We need a robot arm that takes filled bags off pallets and lays them on a belt. Our customers are mills and cement works, where two people still do this by hand. Bags weigh up to 50 kg and are at least 500 × 300 mm. They lie anyhow, so the robot has to find each one itself, grip it by suction and keep it level. Rate the arm for 180 kg, gripper included, at 3.2 m reach. Pallets are 1.2 × 1.0 m with their centres about 2 m from the robot, and the bag tops lie from 0.3 to 2.0 m above the floor. Pallets and belt can be anywhere round the robot, typically a third of a turn apart. I want 400 bags an hour.

The site gives you 400 V and 13.5 kW, a blower that pulls 0.3 bar through a 50 mm hose, and a concrete pad 1.4 m square for the feet. Expect dust everywhere and up to 55 °C. The tool flange must be ISO 9409-1-125-6-M10 with a 63 mm centring bore, because some customers will fit their own grippers. The control cabinet stands apart and is another team's job.

We'll build about 400 a year. We're a heavy machine builder working in short runs, so there's no money for dies or permanent moulds. The hall crane lifts 2 tonnes, and the finished robot has to leave in one lift. Price it for the middle of the market: cost matters, but a stopped packing line costs the customer more.

## Design

**What the bags and pallets ask**

A bag must move in three directions, turn about the vertical and stay level. The hardest load is 180 kg at full reach. The lowest bag lies 0.3 m up, the highest 2.0 m.

**Layout choices**

| Question | Options | Decision |
|---|---|---|
| Height | On the floor; concrete plinth; steel stand | On the floor, a 2.0 m stack 2 m out puts the wrist 2,662 mm from the shoulder, and the arm spans 2,571. A plinth 1.1 × 1.1 × 1.22 m weighs 3.5 t. Steel stand. |
| Keeping level | Parallel rods; driven bend axis; six axes | Rods add exposed pivots in dust. A sixth axis would tilt bags, which nobody needs. Driven bend axis, five axes in all. |
| Carrying the arm's weight | Larger drive; iron counterweight; gas-loaded cylinder | A counterweight on a 0.8 m lever needs about 870 kg and breaks the 2 t limit. Cylinder. |
| Vacuum past the turning flange | Hose loop; rotary union | A loop would wind through 700°. Union. |
| Finding bags | Fixed camera; camera on the gripper | A fixed camera needs a mast at every pallet. On the gripper. |

The shoulder axis stands 350 mm out and 675 above the stand. The link is 1,350 long, and the arm 1,220 with the wrist 60 below its line. The flange hangs 280 ahead of the wrist axis and 250 below it. With the link 5° above level, reach is 350 + 2,570 × cos 5° + 60 × sin 5° + 280 = 3,195 mm.

**Five axes against their loads**

All reducers are bought cycloidal units whose angular-contact bearings hold each link from one side. A1 to A3 each have a 5.5 kW motor, A5 and A6 each a 2.5 kW one. Masses are estimates.

| Axis | Needs, N m | Gives, rated / peak |
|---|---|---|
| A1 turn | 7,100 peak: 1.9 rad/s² × 3,750 kg m² | 4,900 / 12,000 |
| A2 shoulder | 4,500 after the cylinder's help | 6,300 / 17,000 |
| A3 elbow | 3,900, of which payload 180 × 9.81 × 1.5 = 2,650 | 4,900 / 12,000 |
| A5 bend | 620, of which payload 180 × 9.81 × 0.28 = 490 | 1,080 / 2,900 |
| A6 flange | 220: 22 kg m² × 10 rad/s² | 800 / 2,100 |

The link is bolted to A2 by eighteen M16 on a 200 circle: 18 × 110 kN × 0.15 × 0.1 m = 29,700 N m by friction, above the peak. A6's twelve M8 hold only about 2,100, so the control must cap its torque. The supplier must confirm the bearings' tilting ratings.

**Holding up the shoulder**

At full reach A2 carries about 11,300 N m. The cylinder has a 63 bore and a 40 rod, so 1,861 mm² pull. At 188 bar that is 35 kN, on a 196 mm lever about 6,850 N m. Two 0.95 l accumulators hold the gas. A fast stroke at 55 °C reaches an estimated 273 bar, and the rupture disc opens at 400.

**Stopping a runaway**

A1 covers ±185°, more than a fixed stop allows, so its buffer trails in a curved track. A1 can bring about 6.3 kJ and A2 5.6 kJ. Steel folds there: a tube on A1 (118 kN × 56 mm = 6.6 kJ) and cups on A2 (167 kN × 33 mm = 5.5 kJ, the brake taking the rest). A3 and A5 have polyurethane blocks. A6 has no end stop, so only the control keeps its cable coil from overwinding.

**Gripping the bag**

The oval cup is 440 × 250 outside. Its mouth is 70,400 mm², so 0.3 bar pulls 2,100 N. At a friction of 0.5, a 50 kg bag moved sideways at 5.5 m/s² needs 50 × (9.81 + 11) = 1,040 N. The cup floats 50 mm on two sprung rods, to land on uneven bags. The valve sucks when unpowered, so losing its 24 V doesn't drop the bag. If the blower stops too, a non-return flap only slows the loss of vacuum. The bag then falls, so the cell must get a fence with interlocked gates, outside the arm's reach, and high and strong enough to stop a thrown bag.

**Pieces, materials and processes**

With 400 a year and no dies, large shapes are sand cast and flat ones laser cut.

| Pieces | Material | Process, and what it asks |
|---|---|---|
| Base frame, column, link arm | Ductile iron | Sand cast hollow, milled; draft, 4 mm stock, core openings |
| Arm, swing frame | A356 | Same, heat treated; light, as each kilogram at the wrist costs A2 25 N m |
| Suction head, electrical boxes | A356 | Sand cast, faced |
| Stand | S235 | Sawn 150 × 6 box and laser-cut plate, welded; seat milled afterwards |
| Tool flange, pivot and rod pins | 42CrMo4 | Turned |
| Cylinder barrel, eye, head | S355 | Turned or milled, welded; barrel honed last |
| Crush cups, crush tube | S235 | Turned; sawn |
| Gripper decks and walls | 6061 | Decks milled, walls laser cut |
| Brackets | S235, 5052 | Laser cut, bent |
| Glide plate under the cable loop | Acetal | Laser cut |

Motors, reducers, pinions, union, valve, camera, accumulators and clamps are bought.

**Cables and hose**

Cables rise through a 72 mm bore in A1 and cross shoulder and elbow in conduit. A board on the column reads all five resolvers, so one four-core cable passes A1 instead of five eight-core ones. The gripper's cable passes through A6 and coils below it. The suction hose is held on both sides of each joint that it crosses, and its holders are sized for a 300 N tug. Its 4.6 m loop at the stand allows all of A1.

**Building and servicing**

1. Weld the stand and mill its seat.
2. Build the A1 reducer and base onto the upturned column, turn them over and bolt them down.
3. Add the link arm, then the arm and wrist, each built on a bench.
4. Lay the harness, then pin on the cylinder uncharged and charge it.
5. Fit union, gripper and hose, fill the oil and zero the axes with a probe.

Motors come off from outside. Folded buffers are replaced after a crash.

**Check against the brief**

| Target | Verdict |
|---|---|
| 180 kg | Static torques met on every axis at nominal ratings; the motors' at 55 °C and the bearings' to be confirmed |
| 3.2 m reach | 3,195 mm: met as rounded, 5 mm short of a literal 3,200 |
| Pallet heights | Met. At the far corner of a 2.0 m stack the wrist is 2,281 mm from the shoulder, of 2,571. The nearest low bag, 1.55 m out, needs A5 at −102° of −120° |
| All round | Met for the arm: 370°. Missed for the pallets: the hose to the blower takes a strip of floor on one side, where none can stand. The buyer has to say whether the stand can always be anchored with that side towards a gap between pallets and belt, as the installation manual must then ask; if not, the hose needs another way in. |
| 50 kg bags, 500 × 300 | Cup fits; grip about twice the need at assumed friction, to be tested |
| Finds bags, keeps them level | Camera and A5 provided; to be tested |
| 400 an hour | To be tested. Two 2.2 s swings and four 0.9 s strokes make 8 s, which leaves 1 s of the 9 for finding, gripping and releasing. Bags at 0.3 m ask longer strokes, whose time must be worked out first |
| 2 t lift | Missed, though the estimated mass of 1,683 kg would do. The column's two M16 eyes bear about 0.7 t each, too little together, and slings under the stand would hold the robot below its centre of mass. M24 eyes need holes about 46 mm deep, and the front seat has only 44 mm of iron over the shoulder's oil. Stronger points above the centre of mass, the arm's pose for the lift and the slings' way past it have to be worked out before release, and the lift then tested |
| 1.4 m pad | The stand fits: 1,250 mm over the foot plates. Its anchoring is missed: the outer anchors are only 110 mm from the pad's edge, and their hold in a crash has yet to be worked out, then tested. The hose lug overhangs the pad by 60 mm, at 0.5 m height |
| 400 V, 13.5 kW | The motors take 400 V, but make 390 V themselves at 4,840 rpm, so top speeds under load must be worked out with the drives. Motor ratings total 21.5 kW, so the average draw is to be worked out, then tested |
| 0.3 bar, 50 mm hose | The hose is 50 outside and 42 inside; the buyer has to say which the blower's 50 means. The vacuum left at the cup on leaky bags is to be tested |
| Dust, 55 °C | Seals and wipers fitted; to be tested |
| Flange | Sizes met: six M10 on a 125 circle, a 63 bore and a 10 pin. The bore still needs its H7 tolerance |
| No dies or permanent moulds | Met |
| Mid-market price | Not costed; needs quotes before release |
| Few stops | The reducers' life at this duty has to be worked out with their supplier |

Weak spots still open:

- With a bag 2 m out, A1's full 105°/s would give 6.7 m/s², above the 5.5 limit, so loaded swings run at about 80°/s.
- The folding forces are calculated, and A1's tube has only 0.3 kJ to spare on estimated masses; first samples need a crush test before its wall is settled.
- A hard crash at A3's folded end also bends the hose guide, which must be moved clear.
- Hose slack lies on the floor in mid travel. Whoever changes pallets could trip on it, so a rail must close off that patch, low enough to clear the arm and wide enough for the hose to swing.
- The stand must be anchored. At full reach the arm tips with 13,400 N m, and the weight, load included, resists with 1,813 × 9.81 × 0.625 = 11,100. An emergency stop adds to the tipping, and a crash that folds A2's cup puts 167 kN × 0.23 m = 38,400 N m on the column, so the anchors and the pad must be worked out for that crash before release.

The model doesn't have these required changes yet: it still has the column's two M16 eyes as lifting points, the hose guide in A3's way and no H7 on the flange's bore, and it lacks the fence and the rail, whose lines and heights have to be worked out from the site's layout and the hose's swing, and anchors and a pad worked out for that crash.

design.py (build123d, millimetres) builds the pieces and their assembly, and ends with product, the parts list, where each made piece names the folder of its shop programs. Part 1 of 5:

FILE: design.py
"""Five-axis bag palletizing robot, 180 kg at 3.2 m, on its pedestal, with a suction gripper."""

import math
from bisect import bisect
from collections import namedtuple
from functools import cache
from itertools import accumulate

from build123d import *


# Round features on one face. on: the face, its z out of the metal; at: the centres; d: diameter or thread; deep: depth.
Holes = namedtuple("Holes", "on at d deep")
# A circle of screws: thread, number, pitch circle, length.
Bolts = namedtuple("Bolts", "m count circle length")
# A parallel key, DIN 6885: width, height over the shaft, depth in the hub.
Key = namedtuple("Key", "width proud deep")
Motor = namedtuple("Motor", "side length spigot bolts shaft shaft_length key end_screw plug")
# z = 0 is the face of the case that seats; the unit reaches from -tail to its output face at out; the motor's face lies at -stack.
Reducer = namedtuple("Reducer", "d body flange tail out hub race pins case_bolts out_bolts tube sun stack wall motor ratio")
Stage = namedtuple("Stage", "module pinion wheel width")

CENTRE = [(0, 0)]
PITCH = {3: 0.5, 4: 0.7, 5: 0.8, 6: 1, 8: 1.25, 10: 1.5, 12: 1.75, 14: 1.5, 16: 2, 18: 1.5, 20: 2.5, 24: 3, 25: 1.5, 36: 2}
CLEAR = {3: 3.4, 4: 4.5, 5: 5.5, 6: 6.6, 8: 9, 10: 11, 12: 13.5, 16: 17.5, 20: 22, 24: 26}
HEAD = {3: 5.5, 4: 7, 5: 8.5, 6: 10, 8: 13, 10: 16, 12: 18, 16: 24}
SUNK_HEAD = 2.24  # of the thread, ISO 10642


def polar(r, angle, about=(0, 0)):
    return (about[0] + r * math.cos(math.radians(angle)), about[1] + r * math.sin(math.radians(angle)))


def circle_of(bolts):
    return [polar(bolts.circle / 2, (k + 0.5) * 360 / bolts.count) for k in range(bolts.count)]


def corners(w, h, about=(0, 0)):
    return [(about[0] + i * w / 2, about[1] + j * h / 2) for i, j in ((1, 1), (-1, 1), (-1, -1), (1, -1))]


def pair(span, about=(0, 0)):
    return [(about[0] - span / 2, about[1]), (about[0] + span / 2, about[1])]


def face_at(origin, out, along=(1, 0, 0)):
    return Plane(origin, x_dir=along, z_dir=out)


def back_of(plane, depth=0):
    """The face that lies so far behind a face, and looks the other way."""
    return face_at(plane.offset(-depth).origin, -plane.z_dir, plane.x_dir)


# Axes. Column, link arm, arm and swing frame are drawn as seen from the robot's right: x forward or along the link, y up, z to the right.
SHOULDER = (350, 675)
LINK_LENGTH = 1350
WRIST_AXIS = (1220, -60)
FLANGE_AT = (280, -250)
BASE_HEADING = -90
POSE = {"A1": 165, "A2": -98, "A3": 98, "A6": -15}
POSE["A5"] = -POSE["A2"] - POSE["A3"]
RANGE = {"A1": (-185, 185), "A2": (-140, -5), "A3": (0, 155), "A5": (-120, 60), "A6": (-350, 350)}  # A5 keeps the flange level
SPEED = {"A1": 105, "A2": 107, "A3": 114, "A5": 173, "A6": 242}
ZERO = {"A1": 0, "A2": -90, "A3": 90, "A5": 0, "A6": 0}  # where the gauge pins meet their notches

# Drives; motor faces to IEC 60072 FF215 and FF130
MAIN_MOTOR = Motor(190, 300, 180, Bolts(12, 4, 215, 35), 32, 58, Key(10, 3, 3.3), Bolts(12, 1, 0, 50), 23)
WRIST_MOTOR = Motor(120, 210, 110, Bolts(8, 4, 130, 25), 19, 40, Key(6, 2.5, 2.8), Bolts(6, 1, 0, 16), 17)
A1 = Reducer(480, 400, 75, 34, 115, 310, 22, 60, Bolts(16, 20, 440, 100), Bolts(16, 18, 260, 70), 80, 55, 103, 31, MAIN_MOTOR, 66)
A2 = Reducer(395, 340, 30, 70, 80, 260, 20, 52, Bolts(12, 24, 368, 50), Bolts(16, 18, 200, 55), 0, 20, 155, 31, MAIN_MOTOR, 265)
A3 = Reducer(325, 275, 26, 58, 70, 205, 17, 46, Bolts(12, 20, 300, 50), Bolts(16, 15, 160, 55), 0, 20, 150, 31, MAIN_MOTOR, 250)
A5 = Reducer(222, 182, 20, 36, 50, 128, 12, 40, Bolts(10, 12, 202, 40), Bolts(10, 12, 100, 40), 0, 13, 80, 24, WRIST_MOTOR, 160)
A6 = Reducer(250, 210, 20, 32, 45, 150, 13, 52, Bolts(8, 12, 230, 35), Bolts(8, 12, 90, 30), 60, 38, 90, 24, WRIST_MOTOR, 33)
A1_STAGE, A6_STAGE = Stage(2.5, 24, 92, 22), Stage(2, 22, 80, 12)
A1_OFFSET, A6_OFFSET = (s.module * (s.pinion + s.wheel) / 2 for s in (A1_STAGE, A6_STAGE))
STOCK, TOOLING_D = 4, 9  # machining stock on castings, and the holes that hold them down
DRAFT = 2
LEAN = math.tan(math.radians(DRAFT))
FIT = 0.04  # a spigot is this much under its bore
SPIGOT, PILOT, LEAD_IN = 14, 5, 0.8  # length of a case's spigot, depth of an output's or motor's pilot, chamfer
CORD, CORD_ROOM = 2, 1.6  # the O-rings under the motors, squeezed by a fifth
PLUG_M = 14
LIFTING_M, LIFTING_DEEP = 16, 28  # threads for eye bolts and fork pockets

# End stops. A nose on one link meets a buffer, which a horn cast on the other link backs; its screws only keep it in place, and it is renewed after a crash.
# The polyurethane block of A3 gives 30 mm and takes about 1.3 kJ, the wrist's 17 mm and 0.3 kJ; the brake takes the rest.
# A2 brings 5.6 kJ at full load, reach and speed, so its buffer is a steel cup that folds: 167 kN over 33 mm take 5.5 kJ, and the brake 1.5 on the way
Buffer = namedtuple("Buffer", "wide long high plate m span")
# r: the nose's track; half: the angle of its flanks; nose: from and to which radius; horn: its plan from the flank's radius; faced: the machined seat inside it
Stop = namedtuple("Stop", "r half nose tip buffer horn back top faced")
MAIN_BUFFER, WRIST_BUFFER = Buffer(52, 60, 56, 6, 6, 36), Buffer(36, 40, 32, 4, 5, 20)
CRUSH_BUFFER, CRUSH_BORE = Buffer(44, 44, 56, 6, 8, 0), 35
A2_STOP = Stop(230, 9, (202, 260), 95, CRUSH_BUFFER, [(180, 0), (264, 0, 8), (252, 42, 40), (178, 94, 8), (150, 70)], -20, 158, 408)
A3_STOP = Stop(192, 10, (167, 220), 96, MAIN_BUFFER, [(140, 0), (224, 0, 6), (212, 36, 30), (144, 76, 8), (118, 52)], 14, 148, 336)
A5_STOP = Stop(134, 10, (118, 154), 15, WRIST_BUFFER, [(100, 0), (157, 0, 4), (150, 26, 20), (104, 56, 6), (82, 38)], -40, 56, 230)


def horn_frames(stop, ends, about, parting):
    """For each end of the nose's travel, a plane at the parting: x outward along the horn's face; and the side of it on which the horn stands."""
    return [(Plane(Pos(*about, parting) * Rot(0, 0, end + s * stop.half) * Pos(0, s * stop.buffer.high)), s) for end, s in zip(sorted(ends), (-1, 1))]


def buffer_screws(stop, horns):
    b = stop.buffer
    rise, at = stop.top - 2 - b.long / 2 - horns[0][0].origin.Z, [(0, b.span / 2), (0, -b.span / 2)] if b.span else CENTRE
    return [Holes(Plane(on.location * face_at((stop.r, s * LEAN * rise, rise), (0, -s, LEAN)).location), at, b.m, 2 * b.m + 1) for on, s in horns]


def lifting_threads(*faces, at=CENTRE):
    return [Holes(on, at, LIFTING_M, LIFTING_DEEP) for on in faces]


# Split clamps with the body and cover plate of DIN 3015 group 6, bored to order, and the bracket that carries one
CLAMP_W, CLAMP_H, CLAMP_LONG, CLAMP_SPAN, CLAMP_COVER_T = 86, 66, 30, 66, 3
HOSE_D = 50
HOSE_GRIP, CONDUIT_GRIP, TRUNK_GRIP, WRIST_GRIP = 48.3, 54.8, 35, 20
BRACKET_HOLE = 35


def clamp_screws(on):
    return Holes(on, pair(CLAMP_SPAN), 6, 13)


# Pedestal
PEDESTAL_W, PEDESTAL_H, TUBE, TUBE_WALL, TUBE_R = 1100, 1220, 150, 6, 12
PLATE_T, FOOT_W, LOW_RAIL = 20, 300, 265
LEG_SPAN, LEG_LENGTH, RAIL_LENGTH = PEDESTAL_W - TUBE, PEDESTAL_H - 2 * PLATE_T, PEDESTAL_W - 2 * TUBE
TOP_T, FOOT_SEAT = 22, (600, 1010)  # the ring on which the robot stands is milled flat after welding
TOP_TOOLING = Holes(Plane.XY.offset(TOP_T), corners(760, 760), TOOLING_D, TOP_T)
TOP_PIN_D, WELD_PLATE_T = 16, 8
GLIDE_D, GLIDE_T = 590, 4  # the cables' loop in the base comes down on this plate as A1 turns
GLIDE_SCREWS = Holes(TOP_TOOLING.on, circle_of(Bolts(5, 6, 550, 16)), 5, TOP_T)
PEDESTAL_EARTH = Holes(TOP_TOOLING.on, [(-495, -200)], 6, 14)  # the seat of every earth screw is left bare of paint
GUSSET, GUSSET_T = [(0, 0), (65, 0), (65, 12), (12, 100), (0, 100)], 10
# A plate stands out behind one leg. Its clamp takes the hose's pull off the blower, and leans the loop away from the pedestal
WELD_PLATE = face_at((LEG_SPAN / 2 - 40, PEDESTAL_W / 2, 500), (1, 0, 0), (0, 1, 0))
WELD_PLATE_OUTLINE, WELD_PLATE_SEAT = [(0, 70), (210, 48, 16)], Plane(Pos(160, 0, WELD_PLATE_T) * Rot(0, 0, -45))

# Base frame, x to its front, z up
BASE_W, BASE_CLIP, BASE_T, BASE_H = 830, 135, 30, 250
# Its shell is a square frustum with clipped corners. Levels: z, half the width, half the width across the corners, corner radius
BASE_SHELL = [(20, 340, 428, 60), (190, 296, 372, 56), (204, 290, 365, 54), (214, 279, 353, 50), (219, 262, 335, 46), (223, 206, 250, 40)]
BASE_ROOM = [(-50, 320, 408, 44), (-STOCK, 324, 412, 46), (20, 324, 412, 46), (184, 282, 358, 42), (196, 274, 349, 40), (201, 256, 330, 36)]
BASE_WINDOW, BASE_WINDOW_Z, BASE_WINDOW_OUT = (112, 76), 140, 434  # one in each corner
BASE_SOLE = face_at((0, 0, 0), (0, 0, -1))
BASE_TOP = Plane.XY.offset(BASE_H)
POST_X, POST_W, POST_H = -400, 300, 314
POST_TOP, POST_FACED = Plane.XY.offset(POST_H), (200, 510)
POST_WING = [(-360, 140), (-276, 254, 20), (-163, 157)]  # it backs the end of the track
# A1 turns more than once round, so its buffer trails: the lug on the column slides it along a curved track in the post, and squeezes it against either end.
# A1 brings 6.3 kJ at full load, reach and speed. The buffer's steel tube folds with 118 kN over 56 mm and takes 6.6 kJ
CRUSH_TUBE_D, CRUSH_TUBE_WALL, CRUSH_TUBE_LONG = 48.3, 3.6, 80
TRAILER_R, TRAILER_W, TRAILER_H, TRAILER_PLATE, TRAILER_VENT, TRAIL = 290, 80, 70, 10, 12, 25
TRAILER_LONG, TRACK_PLAY, TRAILER_AT = CRUSH_TUBE_LONG + 2 * TRAILER_PLATE, 0.4, 5  # TRAILER_AT: the angle to which the lug has pushed it
TRACK_FLOOR = Plane.XY.offset(POST_H - TRAILER_H - 1)
TRACK = math.hypot(TRAILER_R - TRAILER_W / 2, CRUSH_TUBE_LONG / 2) - TRACK_PLAY, math.hypot(TRAILER_R + TRAILER_W / 2, TRAILER_LONG / 2) + TRACK_PLAY
TRACK_ENDS = [Plane(TRACK_FLOOR.location * Rot(0, 0, 180 + s * TRAIL) * Pos(TRAILER_R - 10, s * (TRAILER_LONG / 2 - 10))) for s in (-1, 1)]
TRACK_END = (TRAILER_W + 22, 20)  # a slot across each end, so that the cutter runs past the corners
LUG_R, LUG_T, LUG_WAY, LUG_LEAD, STOP_CAP_T = 300, 25, 260, 18.8, 8  # LUG_LEAD: the angle by which the buffer runs ahead of the lug
STOP_CAP_SCREWS = Holes(POST_TOP, [(-364, s * y) for s in (1, -1) for y in (48, 122)], 10, 20)
FOOT_EARTH, EARTH_FACED = Holes(Plane.XY.offset(BASE_T - 2), [(-385, -200)], 6, 14), 26
FOOT_HOLES = Holes(Plane.XY.offset(BASE_T - 2), corners(740, 560) + corners(560, 740), 24, BASE_T - 2)
FOOT_PIN_HOLES = Holes(BASE_SOLE, [(0, 380), (0, -380)], 20, BASE_T)
BASE_DRAINS = Holes(Plane.XY.offset(226), [polar(222, 45 + 90 * k) for k in range(4)], TOOLING_D, 30)
JUNCTION_W, JUNCTION_H, JUNCTION_DEEP, PANEL_T = 280, 196, 140, 4
JUNCTION_FACE = face_at((POST_X, 0, 140), (-1, 0, 0), (0, -1, 0))
JUNCTION_SCREWS = Holes(JUNCTION_FACE, corners(JUNCTION_W - 36, JUNCTION_H - 36), 8, 20)
POST_EARTHS = Holes(JUNCTION_FACE, pair(80, (0, 76)), 6, 14)  # inside the junction box
BOX_EARTH, BOX_EARTH_RIB = Holes(Plane.XY.offset(40), [(-122, 0)], 6, 14), (24, 20)  # on a rib of the box's wall
BASE_CLAMP = face_at((-290, 0, 203), (0, 0, -1), (0, 1, 0))  # under the roof of the cable way
HAND_HOLE = (130, 180)  # in the pedestal, under that clamp
MOTOR_SOCKET, DATA_SOCKET, TOOL_SOCKET, EARTH_STUDS = (0, -25), (-55, 40), (0, 40), [(60, 40), (92, 40)]
MOTOR_SOCKET_SCREWS = corners(130, 32, MOTOR_SOCKET)  # heavy-duty bulkhead housing, size 24 B

# Rotating column
A1_SEAT = face_at((0, BASE_H + A1.out, 0), (0, -1, 0))
A1_FLOOR = back_of(A1_SEAT, A1.stack)
A1_MOTOR = A1_FLOOR.shift_origin(A1_FLOOR.origin - Vector(A1_OFFSET, 0, 0))
A1_PAD = [(-246, -100), (10, -100), (90, -52), (90, 52), (10, 100), (-246, 100)]
A1_WELL = [(-265, -119), (16, -119), (109, -63), (109, 63), (16, 119), (-265, 119)]
BRACKET_SCREWS = Holes(A1_FLOOR, [(CLAMP_H / 2 + BRACKET_HOLE, y) for y in (-25, 25)], 8, 18)
COLUMN_EARTHS = Holes(A1_FLOOR, [(42, -62), (42, 62)], 6, 14)
A2_SEAT = face_at((*SHOULDER, 85), (0, 0, 1))
A2_MOTOR = back_of(A2_SEAT, A2.stack)
A2_MOTOR_FACED = 310
PIVOT = (-437, 632)
PIVOT_BORE = Holes(face_at((*PIVOT, 222), (0, 0, 1)), CENTRE, 60, 70)
A2_NOSE_ANGLE = -133
A2_HORNS = horn_frames(A2_STOP, [A2_NOSE_ANGLE - end for end in RANGE["A2"]], SHOULDER, 0)
A2_BUFFERS = buffer_screws(A2_STOP, A2_HORNS)
A1_DOWEL = Holes(A1_SEAT, [(-A1.case_bolts.circle / 2, 0)], 10, 11)
CHEEK_TOP, COLUMN_PAD = face_at((SHOULDER[0], 884, 5), (0, 1, 0)), Plane((0, 414, 243))  # the column rests on these while it is machined
TAIL_PAD = face_at((PIVOT[0], PIVOT[1] + 84, 0), (0, 1, 0))
COLUMN_EYES = lifting_threads(CHEEK_TOP, TAIL_PAD)
FORK_SEATS = lifting_threads(*(face_at((0, 430, s * COLUMN_PAD.origin.Z), (0, 0, s)) for s in (1, -1)), at=pair(60))
COLUMN_DRAINS = Holes(A1_FLOOR.offset(STOCK), [(-254, y) for y in (-60, -20, 20, 60)], TOOLING_D, 80)
COLUMN_TOOLING = Holes(Plane.XY.offset(168), [(x, y) for x in (-200, -130, -60) for y in (540, 600)], TOOLING_D, 30)
OUTLET = face_at((-340, 524, 164), (0, 0, 1), (1, -1, 0))
OUTLET_SCREWS = Holes(OUTLET, pair(88), 6, 14)
HOSE_POST_SCREWS = Holes(face_at((-245, 660, -164), (0, 0, -1), (-1, 0, 0)), pair(40), 10, 17)
CONVERTER_PAD = face_at((-385, 470, 0), (-1, -1, 0), (0, 0, 1))
CONVERTER_SCREWS = Holes(CONVERTER_PAD, corners(110, 50), 6, 13)
COLUMN_HULL = [(-470, 580, 688, -62, 140, 3.5), (-400, 498, 700, -108, 154, 4), (-320, 440, 702, -140, 158, 4.5), (-220, 408, 703, -158, 162, 5),
               (-100, 400, 714, -166, 164, 5), (30, 400, 758, -168, 160, 4.5), (130, 402, 820, -150, 146, 3.5), (250, 424, 868, -104, 110, 3), (340, 470, 880, -60, 70, 3)]
UPRIGHT = face_at((0, 0, 0), (1, 0, 0), (0, 1, 0))
BOWL_ROOM = [(424, -212, 212, -150, 264, 2), (455, -200, 198, -170, 330, 2), (480, -176, 170, -180, 380, 2), (498, -146, 136, -170, 404, 2)]
COLUMN_BOWL = [(361, -240, 240, -240, 240, 2), (392, -240, 240, -240, 242, 2), (420, -237, 237, -246, 282, 2), (455, -222, 220, -270, 356, 2),
               (490, -190, 182, -284, 424, 2), (520, -136, 120, -250, 456, 2)]
COLUMN_ROOM = [(-392, 530, 676, -88, 132, 3.5), (-320, 476, 683, -122, 140, 4), (-220, 440, 685, -140, 144, 5), (-100, 430, 696, -148, 146, 5),
               (30, 430, 738, -149, 142, 4.5), (130, 430, 798, -131, 126, 3.5), (250, 440, 846, -90, 90, 3.5), (300, 452, 852, -70, 70, 3.5)]

# Link arm
LINK_MID, LINK_FLOOR, ELBOW_FLOOR = 192, 198, 183
A2_NOSE_TOP, A3_NOSE_TOP = 232, 258
LINK_LOW = face_at((0, 0, A2_SEAT.origin.Z + A2.out), (0, 0, -1))
A3_SEAT = face_at((0, 0, 80), (0, 0, 1))
LINK_HIGH = face_at((LINK_LENGTH, 0, A3_SEAT.origin.Z + A3.out), (0, 0, -1))
ROD_PIN, EAR_GAP = (20, 205), (232, 300)
EAR = face_at((*ROD_PIN, 328), (0, 0, 1))
ROD_PIN_BORE = Holes(EAR, CENTRE, 40, 164)
LINK_TOOLING = Holes(Plane.XY.offset(LINK_FLOOR), [polar(56, a) for a in (0, 45, 135, 180, 225, 315)] + [polar(36, a, (LINK_LENGTH, 0)) for a in (-70, -32, 32, 70)], TOOLING_D, 50)
ROD_PIN_SCREWS = Holes(EAR, [polar(30, a) for a in (0, 120, 240)], 6, 14)
SHOULDER_LEAN, ELBOW_LEAN = 30, 60  # the conduits leave the two recesses at these angles to the link, from clamps on cast posts
SHOULDER_CLAMP = Plane(Pos(10, -28, 222) * Rot(0, SHOULDER_LEAN, 0) * Rot(0, 0, -90))
ELBOW_CLAMP = Plane(Pos(LINK_LENGTH - 28, 0, 272) * Rot(0, -ELBOW_LEAN, 0) * Rot(0, 0, -90))
SHOULDER_POST = [(LINK_FLOOR - 5, 34, 94, 10), (232, 28, 88, 6)], tuple(SHOULDER_CLAMP.origin)[:2]
ELBOW_POST = [(ELBOW_FLOOR - 5, 42, 96, 10), (288, 34, 88, 6)], (ELBOW_CLAMP.origin.X + 7, 0)
LINK_EARTH = Holes(Plane.XY.offset(LINK_FLOOR - 2), [(0, 60)], 6, 14)
LINK_HOSE_CLAMPS = [face_at((x, -20, 374), (0, 0, 1), (0, -1, 0)) for x in (440, 620)]
LINK_EYE, = lifting_threads(face_at((LINK_LENGTH + A3_STOP.nose[1] - 40 * LEAN, 0, LINK_MID + 40), (1, 0, LEAN), (0, 1, 0)))
CORE_HOLE, CORE_PLUG_D = Holes(face_at((920, 0, 158), (0, 0, -1)), CENTRE, 32, 14), 42
ROOT_RIB = [(-190, LINK_FLOOR), (-190, LINK_FLOOR + 6), (-20, 236, 170), (76, 340), (140, 340), (140, LINK_FLOOR)]  # the side wall runs out along the rim
LINK_SKIN = [(-185, -203, 203, 167, 335, 5), (60, -203, 204, 167, 352, 5), (150, -194, 192, 166, 362, 5), (250, -181, 174, 164, 368, 5), (400, -160, 152, 162, 372, 5),
             (600, -138, 132, 160, 372, 5), (850, -126, 122, 157, 362, 5), (1080, -134, 130, 154, 336, 5), (1230, -153, 153, 152, 306, 5), (1515, -165, 165, 152, 280, 5)]
LINK_ROOM = [(40, -178, 130, 203, 332, 4), (150, -174, 160, 203, 345, 4), (250, -166, 158, 184, 354, 4.5), (400, -147, 139, 175, 359, 4.5), (600, -125, 119, 173, 359, 4.5),
             (850, -113, 109, 170, 349, 4.5), (1080, -118, 114, 169, 322, 4.5), (1190, -130, 130, 180, 298, 4.5), (1290, -134, 134, 185, 274, 4.5)]

# Arm
ARM_MID, TIP_FLOOR = 64, 83
A3_MOTOR = back_of(A3_SEAT, A3.stack)
A3_MOTOR_FACED = 262
A5_SEAT = face_at((0, 0, 5), (0, 0, 1))
ARM_TIP = face_at((*WRIST_AXIS, A5_SEAT.origin.Z + A5.out), (0, 0, -1))
TIP_COVER_SCREWS = Holes(face_at((*WRIST_AXIS, 140), (0, 0, 1)), [polar(82, 22.5 + 45 * k) for k in range(8)], 5, 12)
TIP_COVER_D = 180
A3_HORNS = horn_frames(A3_STOP, RANGE["A3"], (0, 0), ARM_MID)
A3_BUFFERS = buffer_screws(A3_STOP, A3_HORNS)
ARM_PAD = [(62, 130), (62, 186, 5), (116, 186, 5), (116, 130)]
ARM_EYE, = lifting_threads(face_at((89, ARM_PAD[1][1] - 24 * LEAN, ARM_MID - 24), (0, 1, -LEAN)))
ARM_CLAMP, ARM_OPENING_X = face_at((280, 160, 56), (0, 1, 0), (1, 0, 0)), 500
TIP_CLAMP = face_at((1085, -100, 152), (0, 0, 1), (0, -1, 0))
ARM_HOSE_CLAMP = face_at((-160, 190, 30), (*polar(1, 115), 0), (0, 0, 1))  # the hose climbs at 25 degrees over the elbow
GUIDE_LENGTH, GUIDE_W, GUIDE_SIDE, GUIDE_T, GUIDE_SPAN = 600, 116, 40, 3, 560
GUIDE = face_at((730, 8, 152), (0, 0, 1), (12, -1, 0))
GUIDE_CLAMPS = [face_at(GUIDE.from_local_coords(p), GUIDE.z_dir, -GUIDE.y_dir) for p in pair(GUIDE_SPAN)]
ARM_SKIN = [(-205, -70, 180, -78, 100, 5), (-120, -152, 180, -86, 102, 5), (0, -186, 178, -90, 104, 5), (220, -176, 156, -90, 118, 4.5), (450, -166, 116, -76, 128, 4),
            (700, -162, 78, -54, 138, 4), (950, -160, 50, -20, 146, 4), (1100, -165, 46, 14, 150, 4), (1332, -172, 52, 30, 152, 4.5)]
ARM_ROOM = [(-190, -54, 164, -62, 66, 4.5), (-110, -140, 165, -56, 66, 4.5), (0, -168, 163, -56, 66, 4.5), (200, -163, 145, -74, 68, 4.5), (300, -160, 130, -74, 96, 4), (450, -154, 104, -64, 116, 3.8),
            (700, -150, 66, -42, 126, 3.8), (950, -148, 38, -8, 134, 3.8), (1016, -149, 35, 8, 135, 3.8)]

# Swing frame
A5_MOTOR = back_of(A5_SEAT, A5.stack)
SWING_MID, TOOL_FLANGE_T = -16, 25
A6_SEAT = face_at((FLANGE_AT[0], FLANGE_AT[1] + TOOL_FLANGE_T + A6.out, 0), (0, -1, 0))
A6_ROOF = back_of(A6_SEAT, A6.stack)
A6_MOTOR = A6_ROOF.shift_origin(A6_ROOF.origin - Vector(0, 0, A6_OFFSET))
DRUM, A6_FACED, ROOF_FACED, WRIST_MOTOR_FACED = [(0, SWING_MID / 2)], 284, 176, 200
DRUM_D = 260
A5_HORNS = horn_frames(A5_STOP, [180 + end for end in RANGE["A5"]], (0, 0), SWING_MID)
A5_BUFFERS = buffer_screws(A5_STOP, A5_HORNS)
WRIST_CLAMP, WRIST_CLAMP_FACED = A6_ROOF.shift_origin(A6_ROOF.origin + Vector(-58, 0, 52)), (100, 40)
SWING_WEB = [(0, -116, 90, -70, 4, 5), (70, -156, 56, -73, 4, 5), (140, -177, -22, -84, 4, 5), (205, -178, -84, -104, 12, 5), (280, -178, -96, -120, 30, 5)]

TOOL_FACE = Plane.XY.offset(TOOL_FLANGE_T)
TOOL_SCREWS = Holes(TOOL_FACE, circle_of(Bolts(10, 6, 125, 35)), 10, 17)
TOOL_PIN = Holes(TOOL_FACE, [(62.5, 0)], 10, 10)
TOOL_FLANGE_D, TOOL_BORE = 160, 63
DECK_PILOT = Holes(back_of(Plane.XY), CENTRE, 68, 8)  # in the gripper, for the ring that centres it

# Screws that keep the cable tubes in, and oil plugs. A1 and A6 are filled by measure here, and drained at the foot of their reducers
TUBE_SCREWS = {unit: Holes(on, [polar(unit.tube / 2 + 14.5, a) for a in angles], 8, 16) for unit, on, angles in ((A1, A1_FLOOR, (75, -75)), (A6, A6_ROOF, (150, -30)))}
PLUGS = {"A1": Holes(A1_FLOOR, [(-15, 75), (-15, -75)], PLUG_M, A1.wall), "A2": Holes(A2_MOTOR, [(0, 135), (0, -135)], PLUG_M, A2.wall),
         "A3": Holes(A3_MOTOR, [(0, 112), (0, -112)], PLUG_M, A3.wall), "A5": Holes(A5_MOTOR, [(0, 71), (0, -71)], PLUG_M, A5.wall),
         "A6": Holes(A6_ROOF, [(70, 0), (35, -65)], PLUG_M, A6.wall)}
# Zeroing. A probe, screwed on a cartridge in place of its cap, presses the gauge pin on the other link, and finds where it drops into a V notch
CARTRIDGE_M, CARTRIDGE_FLATS, CARTRIDGE_HEAD, CARTRIDGE_THREAD, CARTRIDGE_NOSE, CARTRIDGE_TOP = 14, 17, 8, 14, 46, 20
GAUGE_D, GAUGE_REACH, GAUGE_GAP, GAUGE_TIP, NOTCH_DEEP = 5, 58, 2, 0.5, 2.5
GAUGE_TRAVEL, GAUGE_CLIP = GAUGE_GAP + NOTCH_DEEP - GAUGE_TIP, (3.2, 7, 0.6)
GAUGE_SPRING_D, GAUGE_SPRING_WIRE, GAUGE_SPRING_FREE, GAUGE_SPRING_ENDS = 6.8, 0.6, 28, (-8, 14)
# The notches, x along them: on the A1 case, the tips of the three noses, and the flange's rim
NOTCHES = {"A1": face_at((-A1.d / 2, 0, 17), (-1, 0, 0), (0, 0, 1)), "A2": face_at((*polar(244, A2_NOSE_ANGLE), A2_STOP.tip), (0, 0, -1), polar(1, A2_NOSE_ANGLE)),
           "A3": face_at((LINK_LENGTH + 202, 0, A3_STOP.tip), (0, 0, -1)), "A5": face_at((*polar(141, 180, WRIST_AXIS), A5_STOP.tip), (0, 0, -1)),
           "A6": face_at((TOOL_FLANGE_D / 2, 0, 8), (1, 0, 0), (0, 0, 1))}
NOTCH_LONG, NOSE_MARGIN, GAUGE_FACED = {"A1": 46, "A2": 90, "A3": 82, "A5": 56, "A6": 40}, 14, 26
CARTRIDGES = {axis: Holes(Plane(notched * NOTCHES[axis].offset(GAUGE_REACH).location), CENTRE, CARTRIDGE_M, CARTRIDGE_THREAD + 3) for axis, notched in {
    "A1": Rot(0, 0, ZERO["A1"]) * Rot(90, 0, 0) * A1_SEAT.location, "A2": Pos(*SHOULDER) * Rot(0, 0, -ZERO["A2"]), "A3": Rot(0, 0, ZERO["A3"]) * Pos(-LINK_LENGTH, 0),
    "A5": Rot(0, 0, ZERO["A5"]) * Pos(*WRIST_AXIS).inverse(), "A6": A6_SEAT.offset(A6.out).location * Rot(0, 0, ZERO["A6"])}.items()}
A2_GAUGE_SEAT, A2_GAUGE_ROOM = CARTRIDGES["A2"].on.shift_origin(CARTRIDGES["A2"].on.from_local_coords((8, 0))), (44, 84)
A6_HOLDER_SCREWS = Holes(face_at((FLANGE_AT[0] + DRUM_D / 2, 0, 0), (1, 0, 0), (0, 0, -1)), [(-SWING_MID / 2, y) for y in (-115, -162)], 6, 14)
HOLDER_T = GAUGE_REACH - (DRUM_D - TOOL_FLANGE_D) / 2
FORK_SCREWS = Holes(Plane((FLANGE_AT[0], -132, DRUM_D / 2 + 6)), [(0, 18), (0, -18)], 8, 16)  # on the drum's right side, for the rotary union's fork

# Counterbalance, x from its rear pivot to the rod pin
BALANCE_Z, EYE_D, EYE_T, EYE_FLAT = 266, 144, 84, 58
PIVOT_BEARING, ROD_BEARING = (50, 80, 40), (40, 80, 28)
CYLINDER_BORE, BARREL_D, ROD_D, ROD_LENGTH, ROD_M = 63, 78, 40, 396, 24
BORE_RELIEF, EYE_SPIGOT = (64, 7), 3  # the hone runs out into the relief, in which the eye is centred
HEAD_X, HEAD_T, HEAD_SOCKET, GLAND_D, GLAND_T, GLAND_SPIGOT = 350, 50, 20, 66, 14, 14
PISTON_T, ROD_STUD, ROD_NECK, ROD_NECK_D = 34, 30, 5, 20
ROD_EYE_D, ROD_EYE_LONG, ROD_EYE_T = 106, 88, 40
# Grooves: start, width, diameter
Groove = namedtuple("Groove", "z width d")
PISTON_WIPER, PISTON_SEAL, GUIDE_RING = Groove(3, 4.2, CYLINDER_BORE - 8), Groove(11, 4.2, CYLINDER_BORE - 11), Groove(20, 9.7, CYLINDER_BORE - 3)
ROD_SEAL, WIPER, ROD_EYE_CLIP = Groove(8, 9, 50), Groove(23, 5, 48), Groove(ROD_BEARING[2] / 2, 2.2, 82.2)
WIPER_MOUTH, WIPER_HIGH = (45.5, 2), 8  # the wiper's housing is ISO 6195 type A: its lip stands out through this mouth
PISTON_KEY_HOLES = Holes(back_of(Plane.XY), pair(36), 6, 8)  # for a pin spanner
PISTON_THREAD = Holes(back_of(Plane.XY), CENTRE, ROD_M, ROD_STUD + 5)  # in the rod; the piston is solid, so no oil gets past it
ACCUMULATOR_PORTS = Holes(back_of(Plane.XY), pair(210), 18, 24)
GALLERY_Z, GALLERY_D, HEAD_LONG, HEAD_END_W = 28, 10, 264, 40
GLAND_SCREWS = Holes(Plane.XY.offset(HEAD_T), circle_of(Bolts(10, 4, 88, 30)), 10, 19)
GAUGE_PORT = Holes(face_at((76, HEAD_END_W / 2, GALLERY_Z), (0, 1, 0)), CENTRE, PLUG_M, 15)
GALLERY_ENDS = [Holes(face_at((s * HEAD_LONG / 2, 0, GALLERY_Z), (s, 0, 0), (0, 0, 1)), CENTRE, PLUG_M, 15) for s in (1, -1)]
EYE_COVER_SCREWS = Holes(Plane.XY.offset(EYE_T / 2), circle_of(Bolts(6, 4, 100, 16)), 6, 13)

# Resolver converter box and board
BOX_L, BOX_W, BOX_H, BOX_FLOOR, LID_T = 260, 162, 54, 6, 4
BOX_RIM, BOX_CORNER, LID_GROOVE_W, LID_GROOVE_DEEP, LID_SEAL_T = 9, 36, 4, 2.8, 4
BOARD_L, BOARD_W, BOARD_T, BOARD_HOLE = 100, 130, 1.6, 3.2
BOARD_SEAT = Plane((44, 0, 16))
BOARD_SCREWS = Holes(BOARD_SEAT, corners(BOARD_L - 10, BOARD_W - 10), 3, 8)
LID_SCREWS = Holes(Plane.XY.offset(BOX_H), corners(BOX_L - 22, BOX_W - 22), 5, 12)
# A gland for each cable, M12x1.5 to EN 62444, in the order of the board's sockets
BOX_GLANDS, BOX_GLAND_PITCH = Holes(face_at((3 - BOX_L / 2, 0, 29), (-1, 0, 0), (0, 1, 0)), [(26, -11), (26, 11), (0, -11), (0, 11), (-26, 11), (-26, -11)], 12, 12), 1.5
BOX_GLAND_FACED, BOX_GLAND_GRIP = 19, 5.2
# The excitation amplifier's heat goes through the board and a soft pad into a boss of the floor
AMPLIFIER_AT, HEAT_BOSS_D, HEAT_PAD_D, HEAT_PAD_T, HEAT_GAP = (28, -44), 30, 28, 2, 1.6
HEAT_BOSS = BOARD_SEAT.shift_origin(BOARD_SEAT.from_local_coords(AMPLIFIER_AT)).offset(-HEAT_GAP)

# Gripper: z down from the tool flange, y to the robot's right
FRAME_X, FRAME_Y, FRAME_TOP, FRAME_H, DECK_T, CHEEK_T, CHEEK_W, SIDE_T = 216, 340, 30, 430, 20, 12, 370, 8
CHEEK_SCREWS, SIDE_SCREWS, DECK_LEVELS = (-120, 0, 120), (-70, 70), (FRAME_TOP + DECK_T / 2, FRAME_H - DECK_T / 2)
CHEEK_WINDOW = [(-116, 142, 14), (116, 142, 14), (116, 300, 120), (0, 378, 40), (-116, 300, 120)]  # a shield
DECK_EDGES = [Holes(face_at((s * FRAME_X / 2, 0, DECK_T / 2), (s, 0, 0), (0, s, 0)), [(u, 0) for u in CHEEK_SCREWS], 8, 21) for s in (1, -1)]
DECK_ENDS = [Holes(face_at((0, s * FRAME_Y / 2, DECK_T / 2), (0, s, 0), (-s, 0, 0)), [(u, 0) for u in SIDE_SCREWS], 6, 15) for s in (1, -1)]
CHEEK_HOLES = Holes(Plane.XY.offset(CHEEK_T), [(u, v) for u in CHEEK_SCREWS for v in DECK_LEVELS], 8, CHEEK_T)
SIDE_HOLES = Holes(Plane.XY.offset(SIDE_T), [(u, v) for u in SIDE_SCREWS for v in DECK_LEVELS], 6, SIDE_T)
IO_BOX_Z, IO_BOX_H = 92, 84
IO_BOX_SCREWS = Holes(CHEEK_HOLES.on, corners(196, 50, (0, IO_BOX_Z)), 6, CHEEK_T)
CLIP_SCREW = Holes(CHEEK_HOLES.on, [(130, 200)], 6, CHEEK_T)
SIDE_MOUNTS = Holes(SIDE_HOLES.on, corners(64, 40, (0, 80)), 6, SIDE_T)
GUIDE_RODS, GUIDE_ROD_D, ROD_COLLAR_D, FLOAT = pair(84), 20, 30, 50
SLEEVE_D, SLEEVE_ABOVE, SLEEVE_LONG = 32, 135, 180  # long enough to slide when the cup lands on its far rim
GUIDE_BUSH, GUIDE_WIPER = (23, 20), (26, 4)  # outside, length
CUP_TOP, CUP_H, CUP_D, CUP_STRETCH, CUP_ROOF, SKIRT_T = 570, 118, 250, 190, 35, 20  # it is oval, CUP_STRETCH longer than wide
CUP_BODY_D, CUP_MOUTH_D, CUP_WALL = 184, 202, 10
ROD_COLLAR = CUP_TOP - (FRAME_H - DECK_T - SLEEVE_ABOVE + SLEEVE_LONG) - FLOAT
CUP_SCREWS = Holes(back_of(Plane.XY), GUIDE_RODS, 16, 23)
SENSE_PORT = Holes(back_of(Plane.XY), [(0, 45)], PLUG_M, CUP_WALL + 2)
PIPE_D, PIPE_LENGTH = 40, 172
PIPE_PORT = Holes(face_at((0, CUP_BODY_D / 2 - 6, 56), (0, 1, 0)), CENTRE, PIPE_D + 0.2, 22)
# Each end of a suction hose has a soft cuff without wire, which a clip holds on a barbed tail
TAIL_D, TAIL_BARB_D, TAIL_BORE, TAIL_LONG = 42, 43.5, 36, 32
CUFF_D, CUFF_SOCKET, HOSE_CLIP_AT, HOSE_CLIP_W = 55, 8, -22, 12
# The suction passes A6 in a rotary union between flange and gripper, so that the hose at the wrist follows A5 only. Its rotor turns with the gripper;
# its housing has a ring channel over the rotor's port, and a neck to the robot's right, which a fork on the swing frame keeps from turning
UNION_D, UNION_HUB_D, UNION_DISC_T, UNION_CHANNEL_R, UNION_CHANNEL_H, UNION_PLAY = 264, 150, 6, 106, 18, 0.05
NECK_D, NECK_FLANGE_T, PORT_D, PORT_PLAY, PORT_RING_D = 46, 10, 40, 0.2, 44
NECK_FACE = face_at((0, 242, 0), (0, 1, 0), (-1, 0, 0))  # beyond the corners of the turning frame
FORK_T, FORK_PLAY, FORK_REACH = 8, 0.4, FORK_SCREWS.on.origin.Y - FLANGE_AT[1]
# The inlet block hangs on the neck: y down, z outward. Its gallery joins neck and hose tail, and a relief valve closes its top
INLET_W, INLET_T, INLET_DROP, INLET_GALLERY_Z, INLET_M = 64, 56, 90, 25, 36
INLET_OUTLINE = [(*p, 6) for p in corners(INLET_W, INLET_W + INLET_DROP, (0, INLET_DROP / 2))]
INLET_SCREWS = Holes(Plane.XY.offset(INLET_T), corners(48, 48), 6, INLET_T)
INLET_SEAT = Holes(back_of(Plane.XY), CENTRE, PORT_D, 5)
INLET_PORT = Holes(INLET_SCREWS.on, [(0, INLET_DROP)], INLET_M, 14)
RELIEF_PORT = Holes(face_at((0, -INLET_W / 2, INLET_GALLERY_Z), (0, -1, 0)), CENTRE, INLET_M, 12)
INLET_GALLERY = RELIEF_PORT._replace(d=INLET_M - PITCH[INLET_M], deep=INLET_W + INLET_DROP - 10)
INLET_WAYS = INLET_SEAT._replace(d=INLET_GALLERY.d - 2, deep=INLET_GALLERY_Z), INLET_PORT._replace(d=INLET_GALLERY.d, deep=INLET_T - INLET_GALLERY_Z - 4)
# The valve hangs inside the frame, under the rotor's port; its outlet stands out through the right side
VALVE_SEAT, OUTLET_Z = Plane((0, UNION_CHANNEL_R, FRAME_TOP + DECK_T)), 230
VALVE_SCREWS = Holes(Plane.XY.offset(8), corners(112, 36), 6, 8)
VALVE_OUTLET = face_at((0, FRAME_Y / 2 + SIDE_T + 4 + TAIL_LONG - UNION_CHANNEL_R, OUTLET_Z - VALVE_SEAT.origin.Z), (0, 1, 0))

# Bent brackets: thickness, inside radius, width, width at the foot's end, foot, leg, holes in the foot, threads or holes in the leg, angle
Angle = namedtuple("Angle", "t r width toe foot leg holes threads bend", defaults=[90])
HEEL = face_at((0, 0, 0), (-1, 0, 0), (0, 0, 1))
CLAMP_BRACKET = Angle(6, 6, 90, 76, 50, 52, Holes(Plane.XY.offset(6), [(BRACKET_HOLE, y) for _, y in BRACKET_SCREWS.at], 8, 6), Holes(HEEL, [(BRACKET_HOLE, y) for y, _ in pair(CLAMP_SPAN)], CLEAR[6], 6))
A1_HOLDER = Angle(HOLDER_T, 12, 40, 36, 104, 48, Holes(Plane.XY.offset(HOLDER_T), pair(28, (76, 0)), 8, HOLDER_T), Holes(HEEL, [(CARTRIDGES["A1"].on.origin.Z - POST_H, 0)], CARTRIDGE_M, HOLDER_T))
A1_HOLDER_SCREWS = Holes(face_at((CARTRIDGES["A1"].on.origin.X + HOLDER_T, 0, POST_H), (0, 0, 1), (-1, 0, 0)), A1_HOLDER.holes.at, 8, 16)
POST_BEND = 50
HOSE_POST = Angle(8, 12, 90, 70, 230, 66, Holes(back_of(Plane.XY), [(210, y) for y, _ in HOSE_POST_SCREWS.at], 10, 8),
                  Holes(Plane(Rot(0, POST_BEND - 90, 0) * HEEL.location), [(48, y) for y, _ in pair(CLAMP_SPAN)], 6, 8), POST_BEND)
OUTRIGGER_Z = 165
OUTRIGGER = Angle(8, 12, 90, 76, 270, 125, Holes(Plane.XY.offset(8), corners(140, 40, (170, 0)), 6, 8), Holes(HEEL, [(OUTRIGGER_Z - v, u) for u, v in SIDE_MOUNTS.at], CLEAR[6], 8))
COVER_R, COVER_TOP, COVER_FOOT, COVER_SCREW_Z = 40, 86, 14, 28
COVER_SCREW_X = (25 - GUIDE_LENGTH / 2, 0, GUIDE_LENGTH / 2 - 25)
COVER_SCREWS = [Holes(face_at((0, s * GUIDE_W / 2, COVER_SCREW_Z), (0, s, 0)), [(x, 0) for x in COVER_SCREW_X], 5, GUIDE_T) for s in (1, -1)]

# Turned pieces: (radius, z) along the outside and along the bore
Round = namedtuple("Round", "outside inside")


def stepped(z, *steps, chamfers=(0.5, 0.5)):
    """A profile from z through steps (diameter, length), with a chamfer at each end; negative in a bore."""
    points = []
    for d, length in steps:
        points += [(d / 2, z), (d / 2, z := z + length)]
    (r0, z0), (r1, z1), (c0, c1) = points[0], points[-1], chamfers
    return [(r0 - c0, z0), (r0, z0 + abs(c0)), *points[1:-1], (r1, z1 - abs(c1)), (r1 - c1, z1)]


def eased(profile, *corners_at, c=1):
    """The profile with a lead-in on the outer corner of the shoulders at these z."""
    points = [profile[0]]
    for before, (r, z), after in zip(profile, profile[1:], profile[2:]):
        if z in corners_at and r > before[0]:
            points += [(r - c, z), (r, z + c)]
        elif z in corners_at and r > after[0]:
            points += [(r, z - c), (r - c, z)]
        else:
            points.append((r, z))
    return [*points, profile[-1]]


def bored(z, *steps):
    return stepped(z, *steps, chamfers=(-LEAD_IN, -LEAD_IN))


def grooved(profile, *grooves):
    """The profile with grooves cut into its straight stretches."""
    for z, width, d in grooves:
        k = next(k for k, (_, height) in enumerate(profile) if height > z)
        r = profile[k][0]
        profile = [*profile[:k], (r, z), (d / 2, z), (d / 2, z + width), (r, z + width), *profile[k:]]
    return profile


def tube_groove(unit):
    return Groove(9, 4, unit.tube - 0.8)


def wheel_level(unit, stage):
    return unit.motor.shaft_length - unit.stack - stage.width - 1


def tube_profile(unit, stage):
    """It carries the upper bearing of the centre gear, and its shoulder keeps that from rising."""
    length, shoulder = unit.stack + unit.out - 1, unit.stack + wheel_level(unit, stage) - 0.3
    outside = stepped(0, (unit.tube + 12, 4), (unit.tube + 4 + PRESS, shoulder - 4), (unit.tube - 0.02, length - shoulder), chamfers=(0.5, 1))
    return Round(grooved(outside, tube_groove(unit)), bored(0, (unit.tube - 8, length)))


# Interference: of ground seats of 60 and more; of bushes; of ground pins; of bearings, which a ring or a cover keeps in place
PRESS, BUSH_PRESS, PIN_PRESS, LIGHT_PRESS = 0.09, 0.07, 0.03, 0.02
ROD_PIN_HEAD = 8
CRUSH_CUP = Round(stepped(0, (CRUSH_BUFFER.wide, CRUSH_BUFFER.high)),
                  stepped(0, (CLEAR[CRUSH_BUFFER.m], CRUSH_BUFFER.plate), (CRUSH_BORE, CRUSH_BUFFER.high - CRUSH_BUFFER.plate), chamfers=(0, -0.5))[1:])
LOCATING_PIN = Round(stepped(-18, (TOP_PIN_D + PIN_PRESS, 18), (FOOT_PIN_HOLES.d - 0.3, 22), chamfers=(1, 3)), [])
CENTRING_RING = Round(stepped(-8, (TOOL_BORE - 0.1, 8), (DECK_PILOT.d - 0.1, DECK_PILOT.deep - 0.2), chamfers=(1, 1)), bored(-8, (A6.tube - 8, DECK_PILOT.deep + 7.8)))
CABLE_TUBE = {A1: tube_profile(A1, A1_STAGE), A6: tube_profile(A6, A6_STAGE)}
PINION_PLAY = 0.02  # it slides on by hand, so no press force goes through the motor's bearings; the key carries the torque
PINION_PROUD = 0.5  # over the shaft's end, so that the end washer clamps it against the shoulder
PINION = {s: Round(stepped(8, (s.module * (s.pinion - 3), m.shaft_length - s.width - 10), (s.module * (s.pinion + 2), s.width + 2 + PINION_PROUD)),
                   bored(8, (m.shaft + PINION_PLAY, m.shaft_length - 8 + PINION_PROUD))) for s, m in ((A1_STAGE, MAIN_MOTOR), (A6_STAGE, WRIST_MOTOR))}
END_WASHER = {MAIN_MOTOR: (45, 8, 30), WRIST_MOTOR: (28, 4, 16)}  # across, thick, length of its screw
TOOL_FLANGE = Round(stepped(-PILOT, (TOOL_FLANGE_D, TOOL_FLANGE_T + PILOT), chamfers=(1, 1)), bored(-PILOT, (A6.hub, PILOT), (TOOL_BORE, TOOL_FLANGE_T)))
CARTRIDGE = Round(eased(stepped(-CARTRIDGE_NOSE, (11, CARTRIDGE_NOSE - CARTRIDGE_THREAD), (CARTRIDGE_M, CARTRIDGE_THREAD - 3), (11.7, 3), (20, CARTRIDGE_HEAD), (11.7, 3),
                                (CARTRIDGE_M, CARTRIDGE_TOP - CARTRIDGE_HEAD - 3), chamfers=(1, 1)), -CARTRIDGE_THREAD),
                  stepped(-CARTRIDGE_NOSE, (GAUGE_D, CARTRIDGE_NOSE + GAUGE_SPRING_ENDS[0]), (8, CARTRIDGE_TOP - GAUGE_SPRING_ENDS[0]), chamfers=(0, 0))[1:-1])
GAUGE_GROOVES = Groove(-CARTRIDGE_NOSE - GAUGE_CLIP[2], 0.7, GAUGE_CLIP[0]), Groove(GAUGE_SPRING_ENDS[1] - 0.1, 0.7, GAUGE_CLIP[0])
GAUGE_PIN = Round(grooved(stepped(GAUGE_GAP - GAUGE_REACH, (GAUGE_D - 0.04, 74), chamfers=(GAUGE_D / 2 - 0.02 - GAUGE_TIP, 0.3)), *GAUGE_GROOVES), [])
PIVOT_COLLAR = BALANCE_Z - PIVOT_BEARING[2] / 2 - PIVOT_BORE.on.origin.Z
PIVOT_PIN = Round(stepped(-66, (PIVOT_BORE.d + PRESS, 66), (64, PIVOT_COLLAR), (PIVOT_BEARING[0], PIVOT_BEARING[2] - 0.3), chamfers=(1, 1)), [])
PIVOT_SCREW = Holes(Plane.XY.offset(PIVOT_PIN.outside[-1][1]), CENTRE, 12, 30)
EYE_SEAT = Holes(Plane.XY.offset(EYE_T / 2), CENTRE, PIVOT_BEARING[1] - LIGHT_PRESS, (EYE_T + PIVOT_BEARING[2]) / 2)
EYE = Round(stepped(-EYE_T / 2, (EYE_D, EYE_T), chamfers=(1.5, 1.5)), bored(-EYE_T / 2, (73, (EYE_T - PIVOT_BEARING[2]) / 2), (EYE_SEAT.d, EYE_SEAT.deep)))

EYE_COVER = Round(stepped(PIVOT_BEARING[2] / 2 + 0.2, (PIVOT_BEARING[1] - 0.1, 21.8), (116, 6)), bored(PIVOT_BEARING[2] / 2 + 0.2, (72, 27.8)))
BARREL_LENGTH = HEAD_X + HEAD_SOCKET - EYE_FLAT
BARREL = Round(stepped(0, (BARREL_D - 0.1, BARREL_LENGTH), chamfers=(2, 1)), bored(0, BORE_RELIEF, (CYLINDER_BORE, BARREL_LENGTH - BORE_RELIEF[1])))
ROD_END = (ROD_NECK_D, ROD_NECK), (ROD_M, ROD_STUD - ROD_NECK)
PISTON = Round(grooved(eased(stepped(0, (CYLINDER_BORE - 0.3, PISTON_T), *ROD_END, chamfers=(1, 2)), PISTON_T), PISTON_WIPER, PISTON_SEAL, GUIDE_RING), [])
PISTON_ROD = Round(eased(stepped(0, (ROD_D - 0.08, ROD_LENGTH), *ROD_END, chamfers=(2, 2)), ROD_LENGTH), [])
GLAND = Round(stepped(-GLAND_SPIGOT, (GLAND_D - 0.06, 4), (GLAND_D - 4.8, 4), (GLAND_D - 0.06, GLAND_SPIGOT - 8), (106, GLAND_T), (64, 16), chamfers=(1, 1)),
              grooved(stepped(-GLAND_SPIGOT, (ROD_D, GLAND_SPIGOT + WIPER.z), (WIPER.d, WIPER.width), WIPER_MOUTH, chamfers=(-LEAD_IN, -0.3)), ROD_SEAL))
# It grips the pin beside the inner ring, shields the seal, and keeps the rod eye upright in the fork
SPACER_HUB, SPACER_T = (ROD_EYE_T - ROD_BEARING[2]) / 2 + 0.5, (EAR_GAP[1] - EAR_GAP[0] - ROD_BEARING[2]) / 2 - 1
ROD_SPACER = Round(stepped(0, (48, SPACER_HUB), (88, SPACER_T - SPACER_HUB)), bored(0, (ROD_PIN_BORE.d - FIT - PRESS, SPACER_T)))
ROD_PIVOT_PIN = Round(stepped(-130, (ROD_PIN_BORE.d - FIT, 130), (76, ROD_PIN_HEAD), chamfers=(1, 1)), [])
GUIDE_ROD = Round(stepped(-20, (CUP_SCREWS.d, 16.5), (13, 3.5), (ROD_COLLAR_D, ROD_COLLAR), (GUIDE_ROD_D - 0.15, FLOAT + SLEEVE_LONG), chamfers=(1.5, 1)), [])
GUIDE_ROD_SCREW = Holes(Plane.XY.offset(GUIDE_ROD.outside[-1][1]), CENTRE, 8, 21)
GUIDE_ROD_KEY_HOLE = Holes(face_at((0, ROD_COLLAR_D / 2, 20), (0, 1, 0)), CENTRE, 6, ROD_COLLAR_D)  # for a tommy bar
SLEEVE_BORE = GUIDE_ROD_D + 1.5, SLEEVE_LONG - 2 * (GUIDE_BUSH[1] + GUIDE_WIPER[1])
GUIDE_SLEEVE = Round(eased(stepped(-SLEEVE_ABOVE, (38, SLEEVE_ABOVE), (SLEEVE_D + BUSH_PRESS, DECK_T), (SLEEVE_D - 2, SLEEVE_LONG - SLEEVE_ABOVE - DECK_T)), DECK_T, c=0.5),
                     stepped(-SLEEVE_ABOVE, GUIDE_WIPER, GUIDE_BUSH, SLEEVE_BORE, GUIDE_BUSH, GUIDE_WIPER, chamfers=(-0.3, -0.3)))


# Features. These work on the part that is being built.

def disc(d, z0, z1, at=CENTRE, on=Plane.XY, mode=Mode.ADD):
    with Locations(on.offset(z0)), Locations(*at):
        Cylinder(d / 2, z1 - z0, align=(Align.CENTER, Align.CENTER, Align.MIN), mode=mode)


def bore(d, z0, z1, at=CENTRE, on=Plane.XY):
    disc(d, z0, z1, at, on, Mode.SUBTRACT)


def block(w, h, z0, z1, at=CENTRE, on=Plane.XY, r=0, mode=Mode.ADD):
    with BuildSketch(on.offset(z0), mode=Mode.PRIVATE) as plan, Locations(*at):
        RectangleRounded(w, h, r) if r else Rectangle(w, h)
    extrude(plan.sketch, z1 - z0, dir=on.z_dir, mode=mode)


def outline(points, on=Plane.XY):
    """A sketch through corners (x, y) or (x, y, radius)."""
    with BuildSketch(on, mode=Mode.PRIVATE) as shape:
        with BuildLine():
            Polyline(*[p[:2] for p in points], close=True)
        make_face()
        for x, y, r in (p for p in points if len(p) > 2):
            fillet(shape.vertices().sort_by_distance((x, y, 0))[0], r)
    return shape.sketch


def plate(points, z0, z1, on=Plane.XY, mode=Mode.ADD):
    extrude(outline(points, on.offset(z0)), z1 - z0, dir=on.z_dir, mode=mode)


def turned(profile, at=CENTRE, on=Plane.XY, mode=Mode.ADD):
    """A body of revolution from corners (radius, z) or (radius, z, fillet)."""
    with BuildPart(mode=Mode.PRIVATE) as one:
        revolve(outline(profile, Plane.XZ), Axis.Z)
    with Locations(on), Locations(*at):
        add(one.part, mode=mode)


def tapered(levels, on=Plane.XY, at=(0, 0), mode=Mode.ADD):
    """A drafted body through rounded rectangles (z, width, height, radius)."""
    loft([outline([(*p, r) for p in corners(w, h, at)], on.offset(z)) for z, w, h, r in levels], ruled=True, mode=mode)


def octagon(half, corner, r):
    """A square with clipped corners, whose faces lie corner from its middle."""
    a, b = half, corner * math.sqrt(2) - half
    return [(x, y, r) for x, y in ((a, b), (b, a), (-b, a), (-a, b), (-a, -b), (-b, -a), (b, -a), (a, -b))]


def frustum(levels):
    loft([outline(octagon(*plan), Plane.XY.offset(z)) for z, *plan in levels], ruled=True)


def boss(d, z0, parting, z1, at, r=0):
    """A round boss with draft both ways from the parting."""
    ends = [(d / 2 - LEAN * abs(z - parting), z, *([r] if r else [])) for z in (z0, z1)]
    turned([(0, z0), ends[0], *([(d / 2, parting)] if z0 < parting < z1 else []), ends[1], (0, z1)], at)


def drafted(points, z0, z1, on, mode=Mode.ADD):
    """A pad whose plan runs anticlockwise in the parting, on, with draft both ways."""
    for z in (z0, z1):
        extrude(outline(points, on), z - on.origin.Z, dir=(0, 0, 1), taper=DRAFT, mode=mode)


def mirrored(half):
    return [(x, -y, *r) for x, y, *r in half] + half[::-1]


def horns(stop, frames, face):
    with BuildPart() as both:
        for on, s in frames:
            drafted([(u, s * v, *r) for u, v, *r in stop.horn[::s]], stop.back, stop.top, on)
        turned([(0, STOCK - 0.5), (stop.faced / 2 + 1, STOCK - 0.5), (stop.faced / 2 + 4, 80), (0, 80)], on=face, mode=Mode.SUBTRACT)
    add(both.part)


def solid_under(stop, frames, z):
    """Keeps a core away from the roots of the horns."""
    for on, s in frames:
        bore(110, z - on.origin.Z, stop.top, [(stop.r - 22, 36 * s)], on)


def nose(stop, on, top):
    slope = math.tan(math.radians(stop.half))
    drafted(mirrored([(u, u * slope, r) for u, r in zip(stop.nose, (6, stop.buffer.wide / 3))]), stop.tip - STOCK, top, on)


def gauge_ear(axis, z0, z1, parting, outward):
    """The boss that carries a zeroing cartridge."""
    seat_at = CARTRIDGES[axis].on.origin
    drafted(mirrored([(-40, 32), (18, 17, 16)]), z0, z1, Plane(Pos(seat_at.X, seat_at.Y, parting) * Rot(0, 0, outward)))


def drill_depth(holes):
    return holes.deep + 2 * PITCH[holes.d]
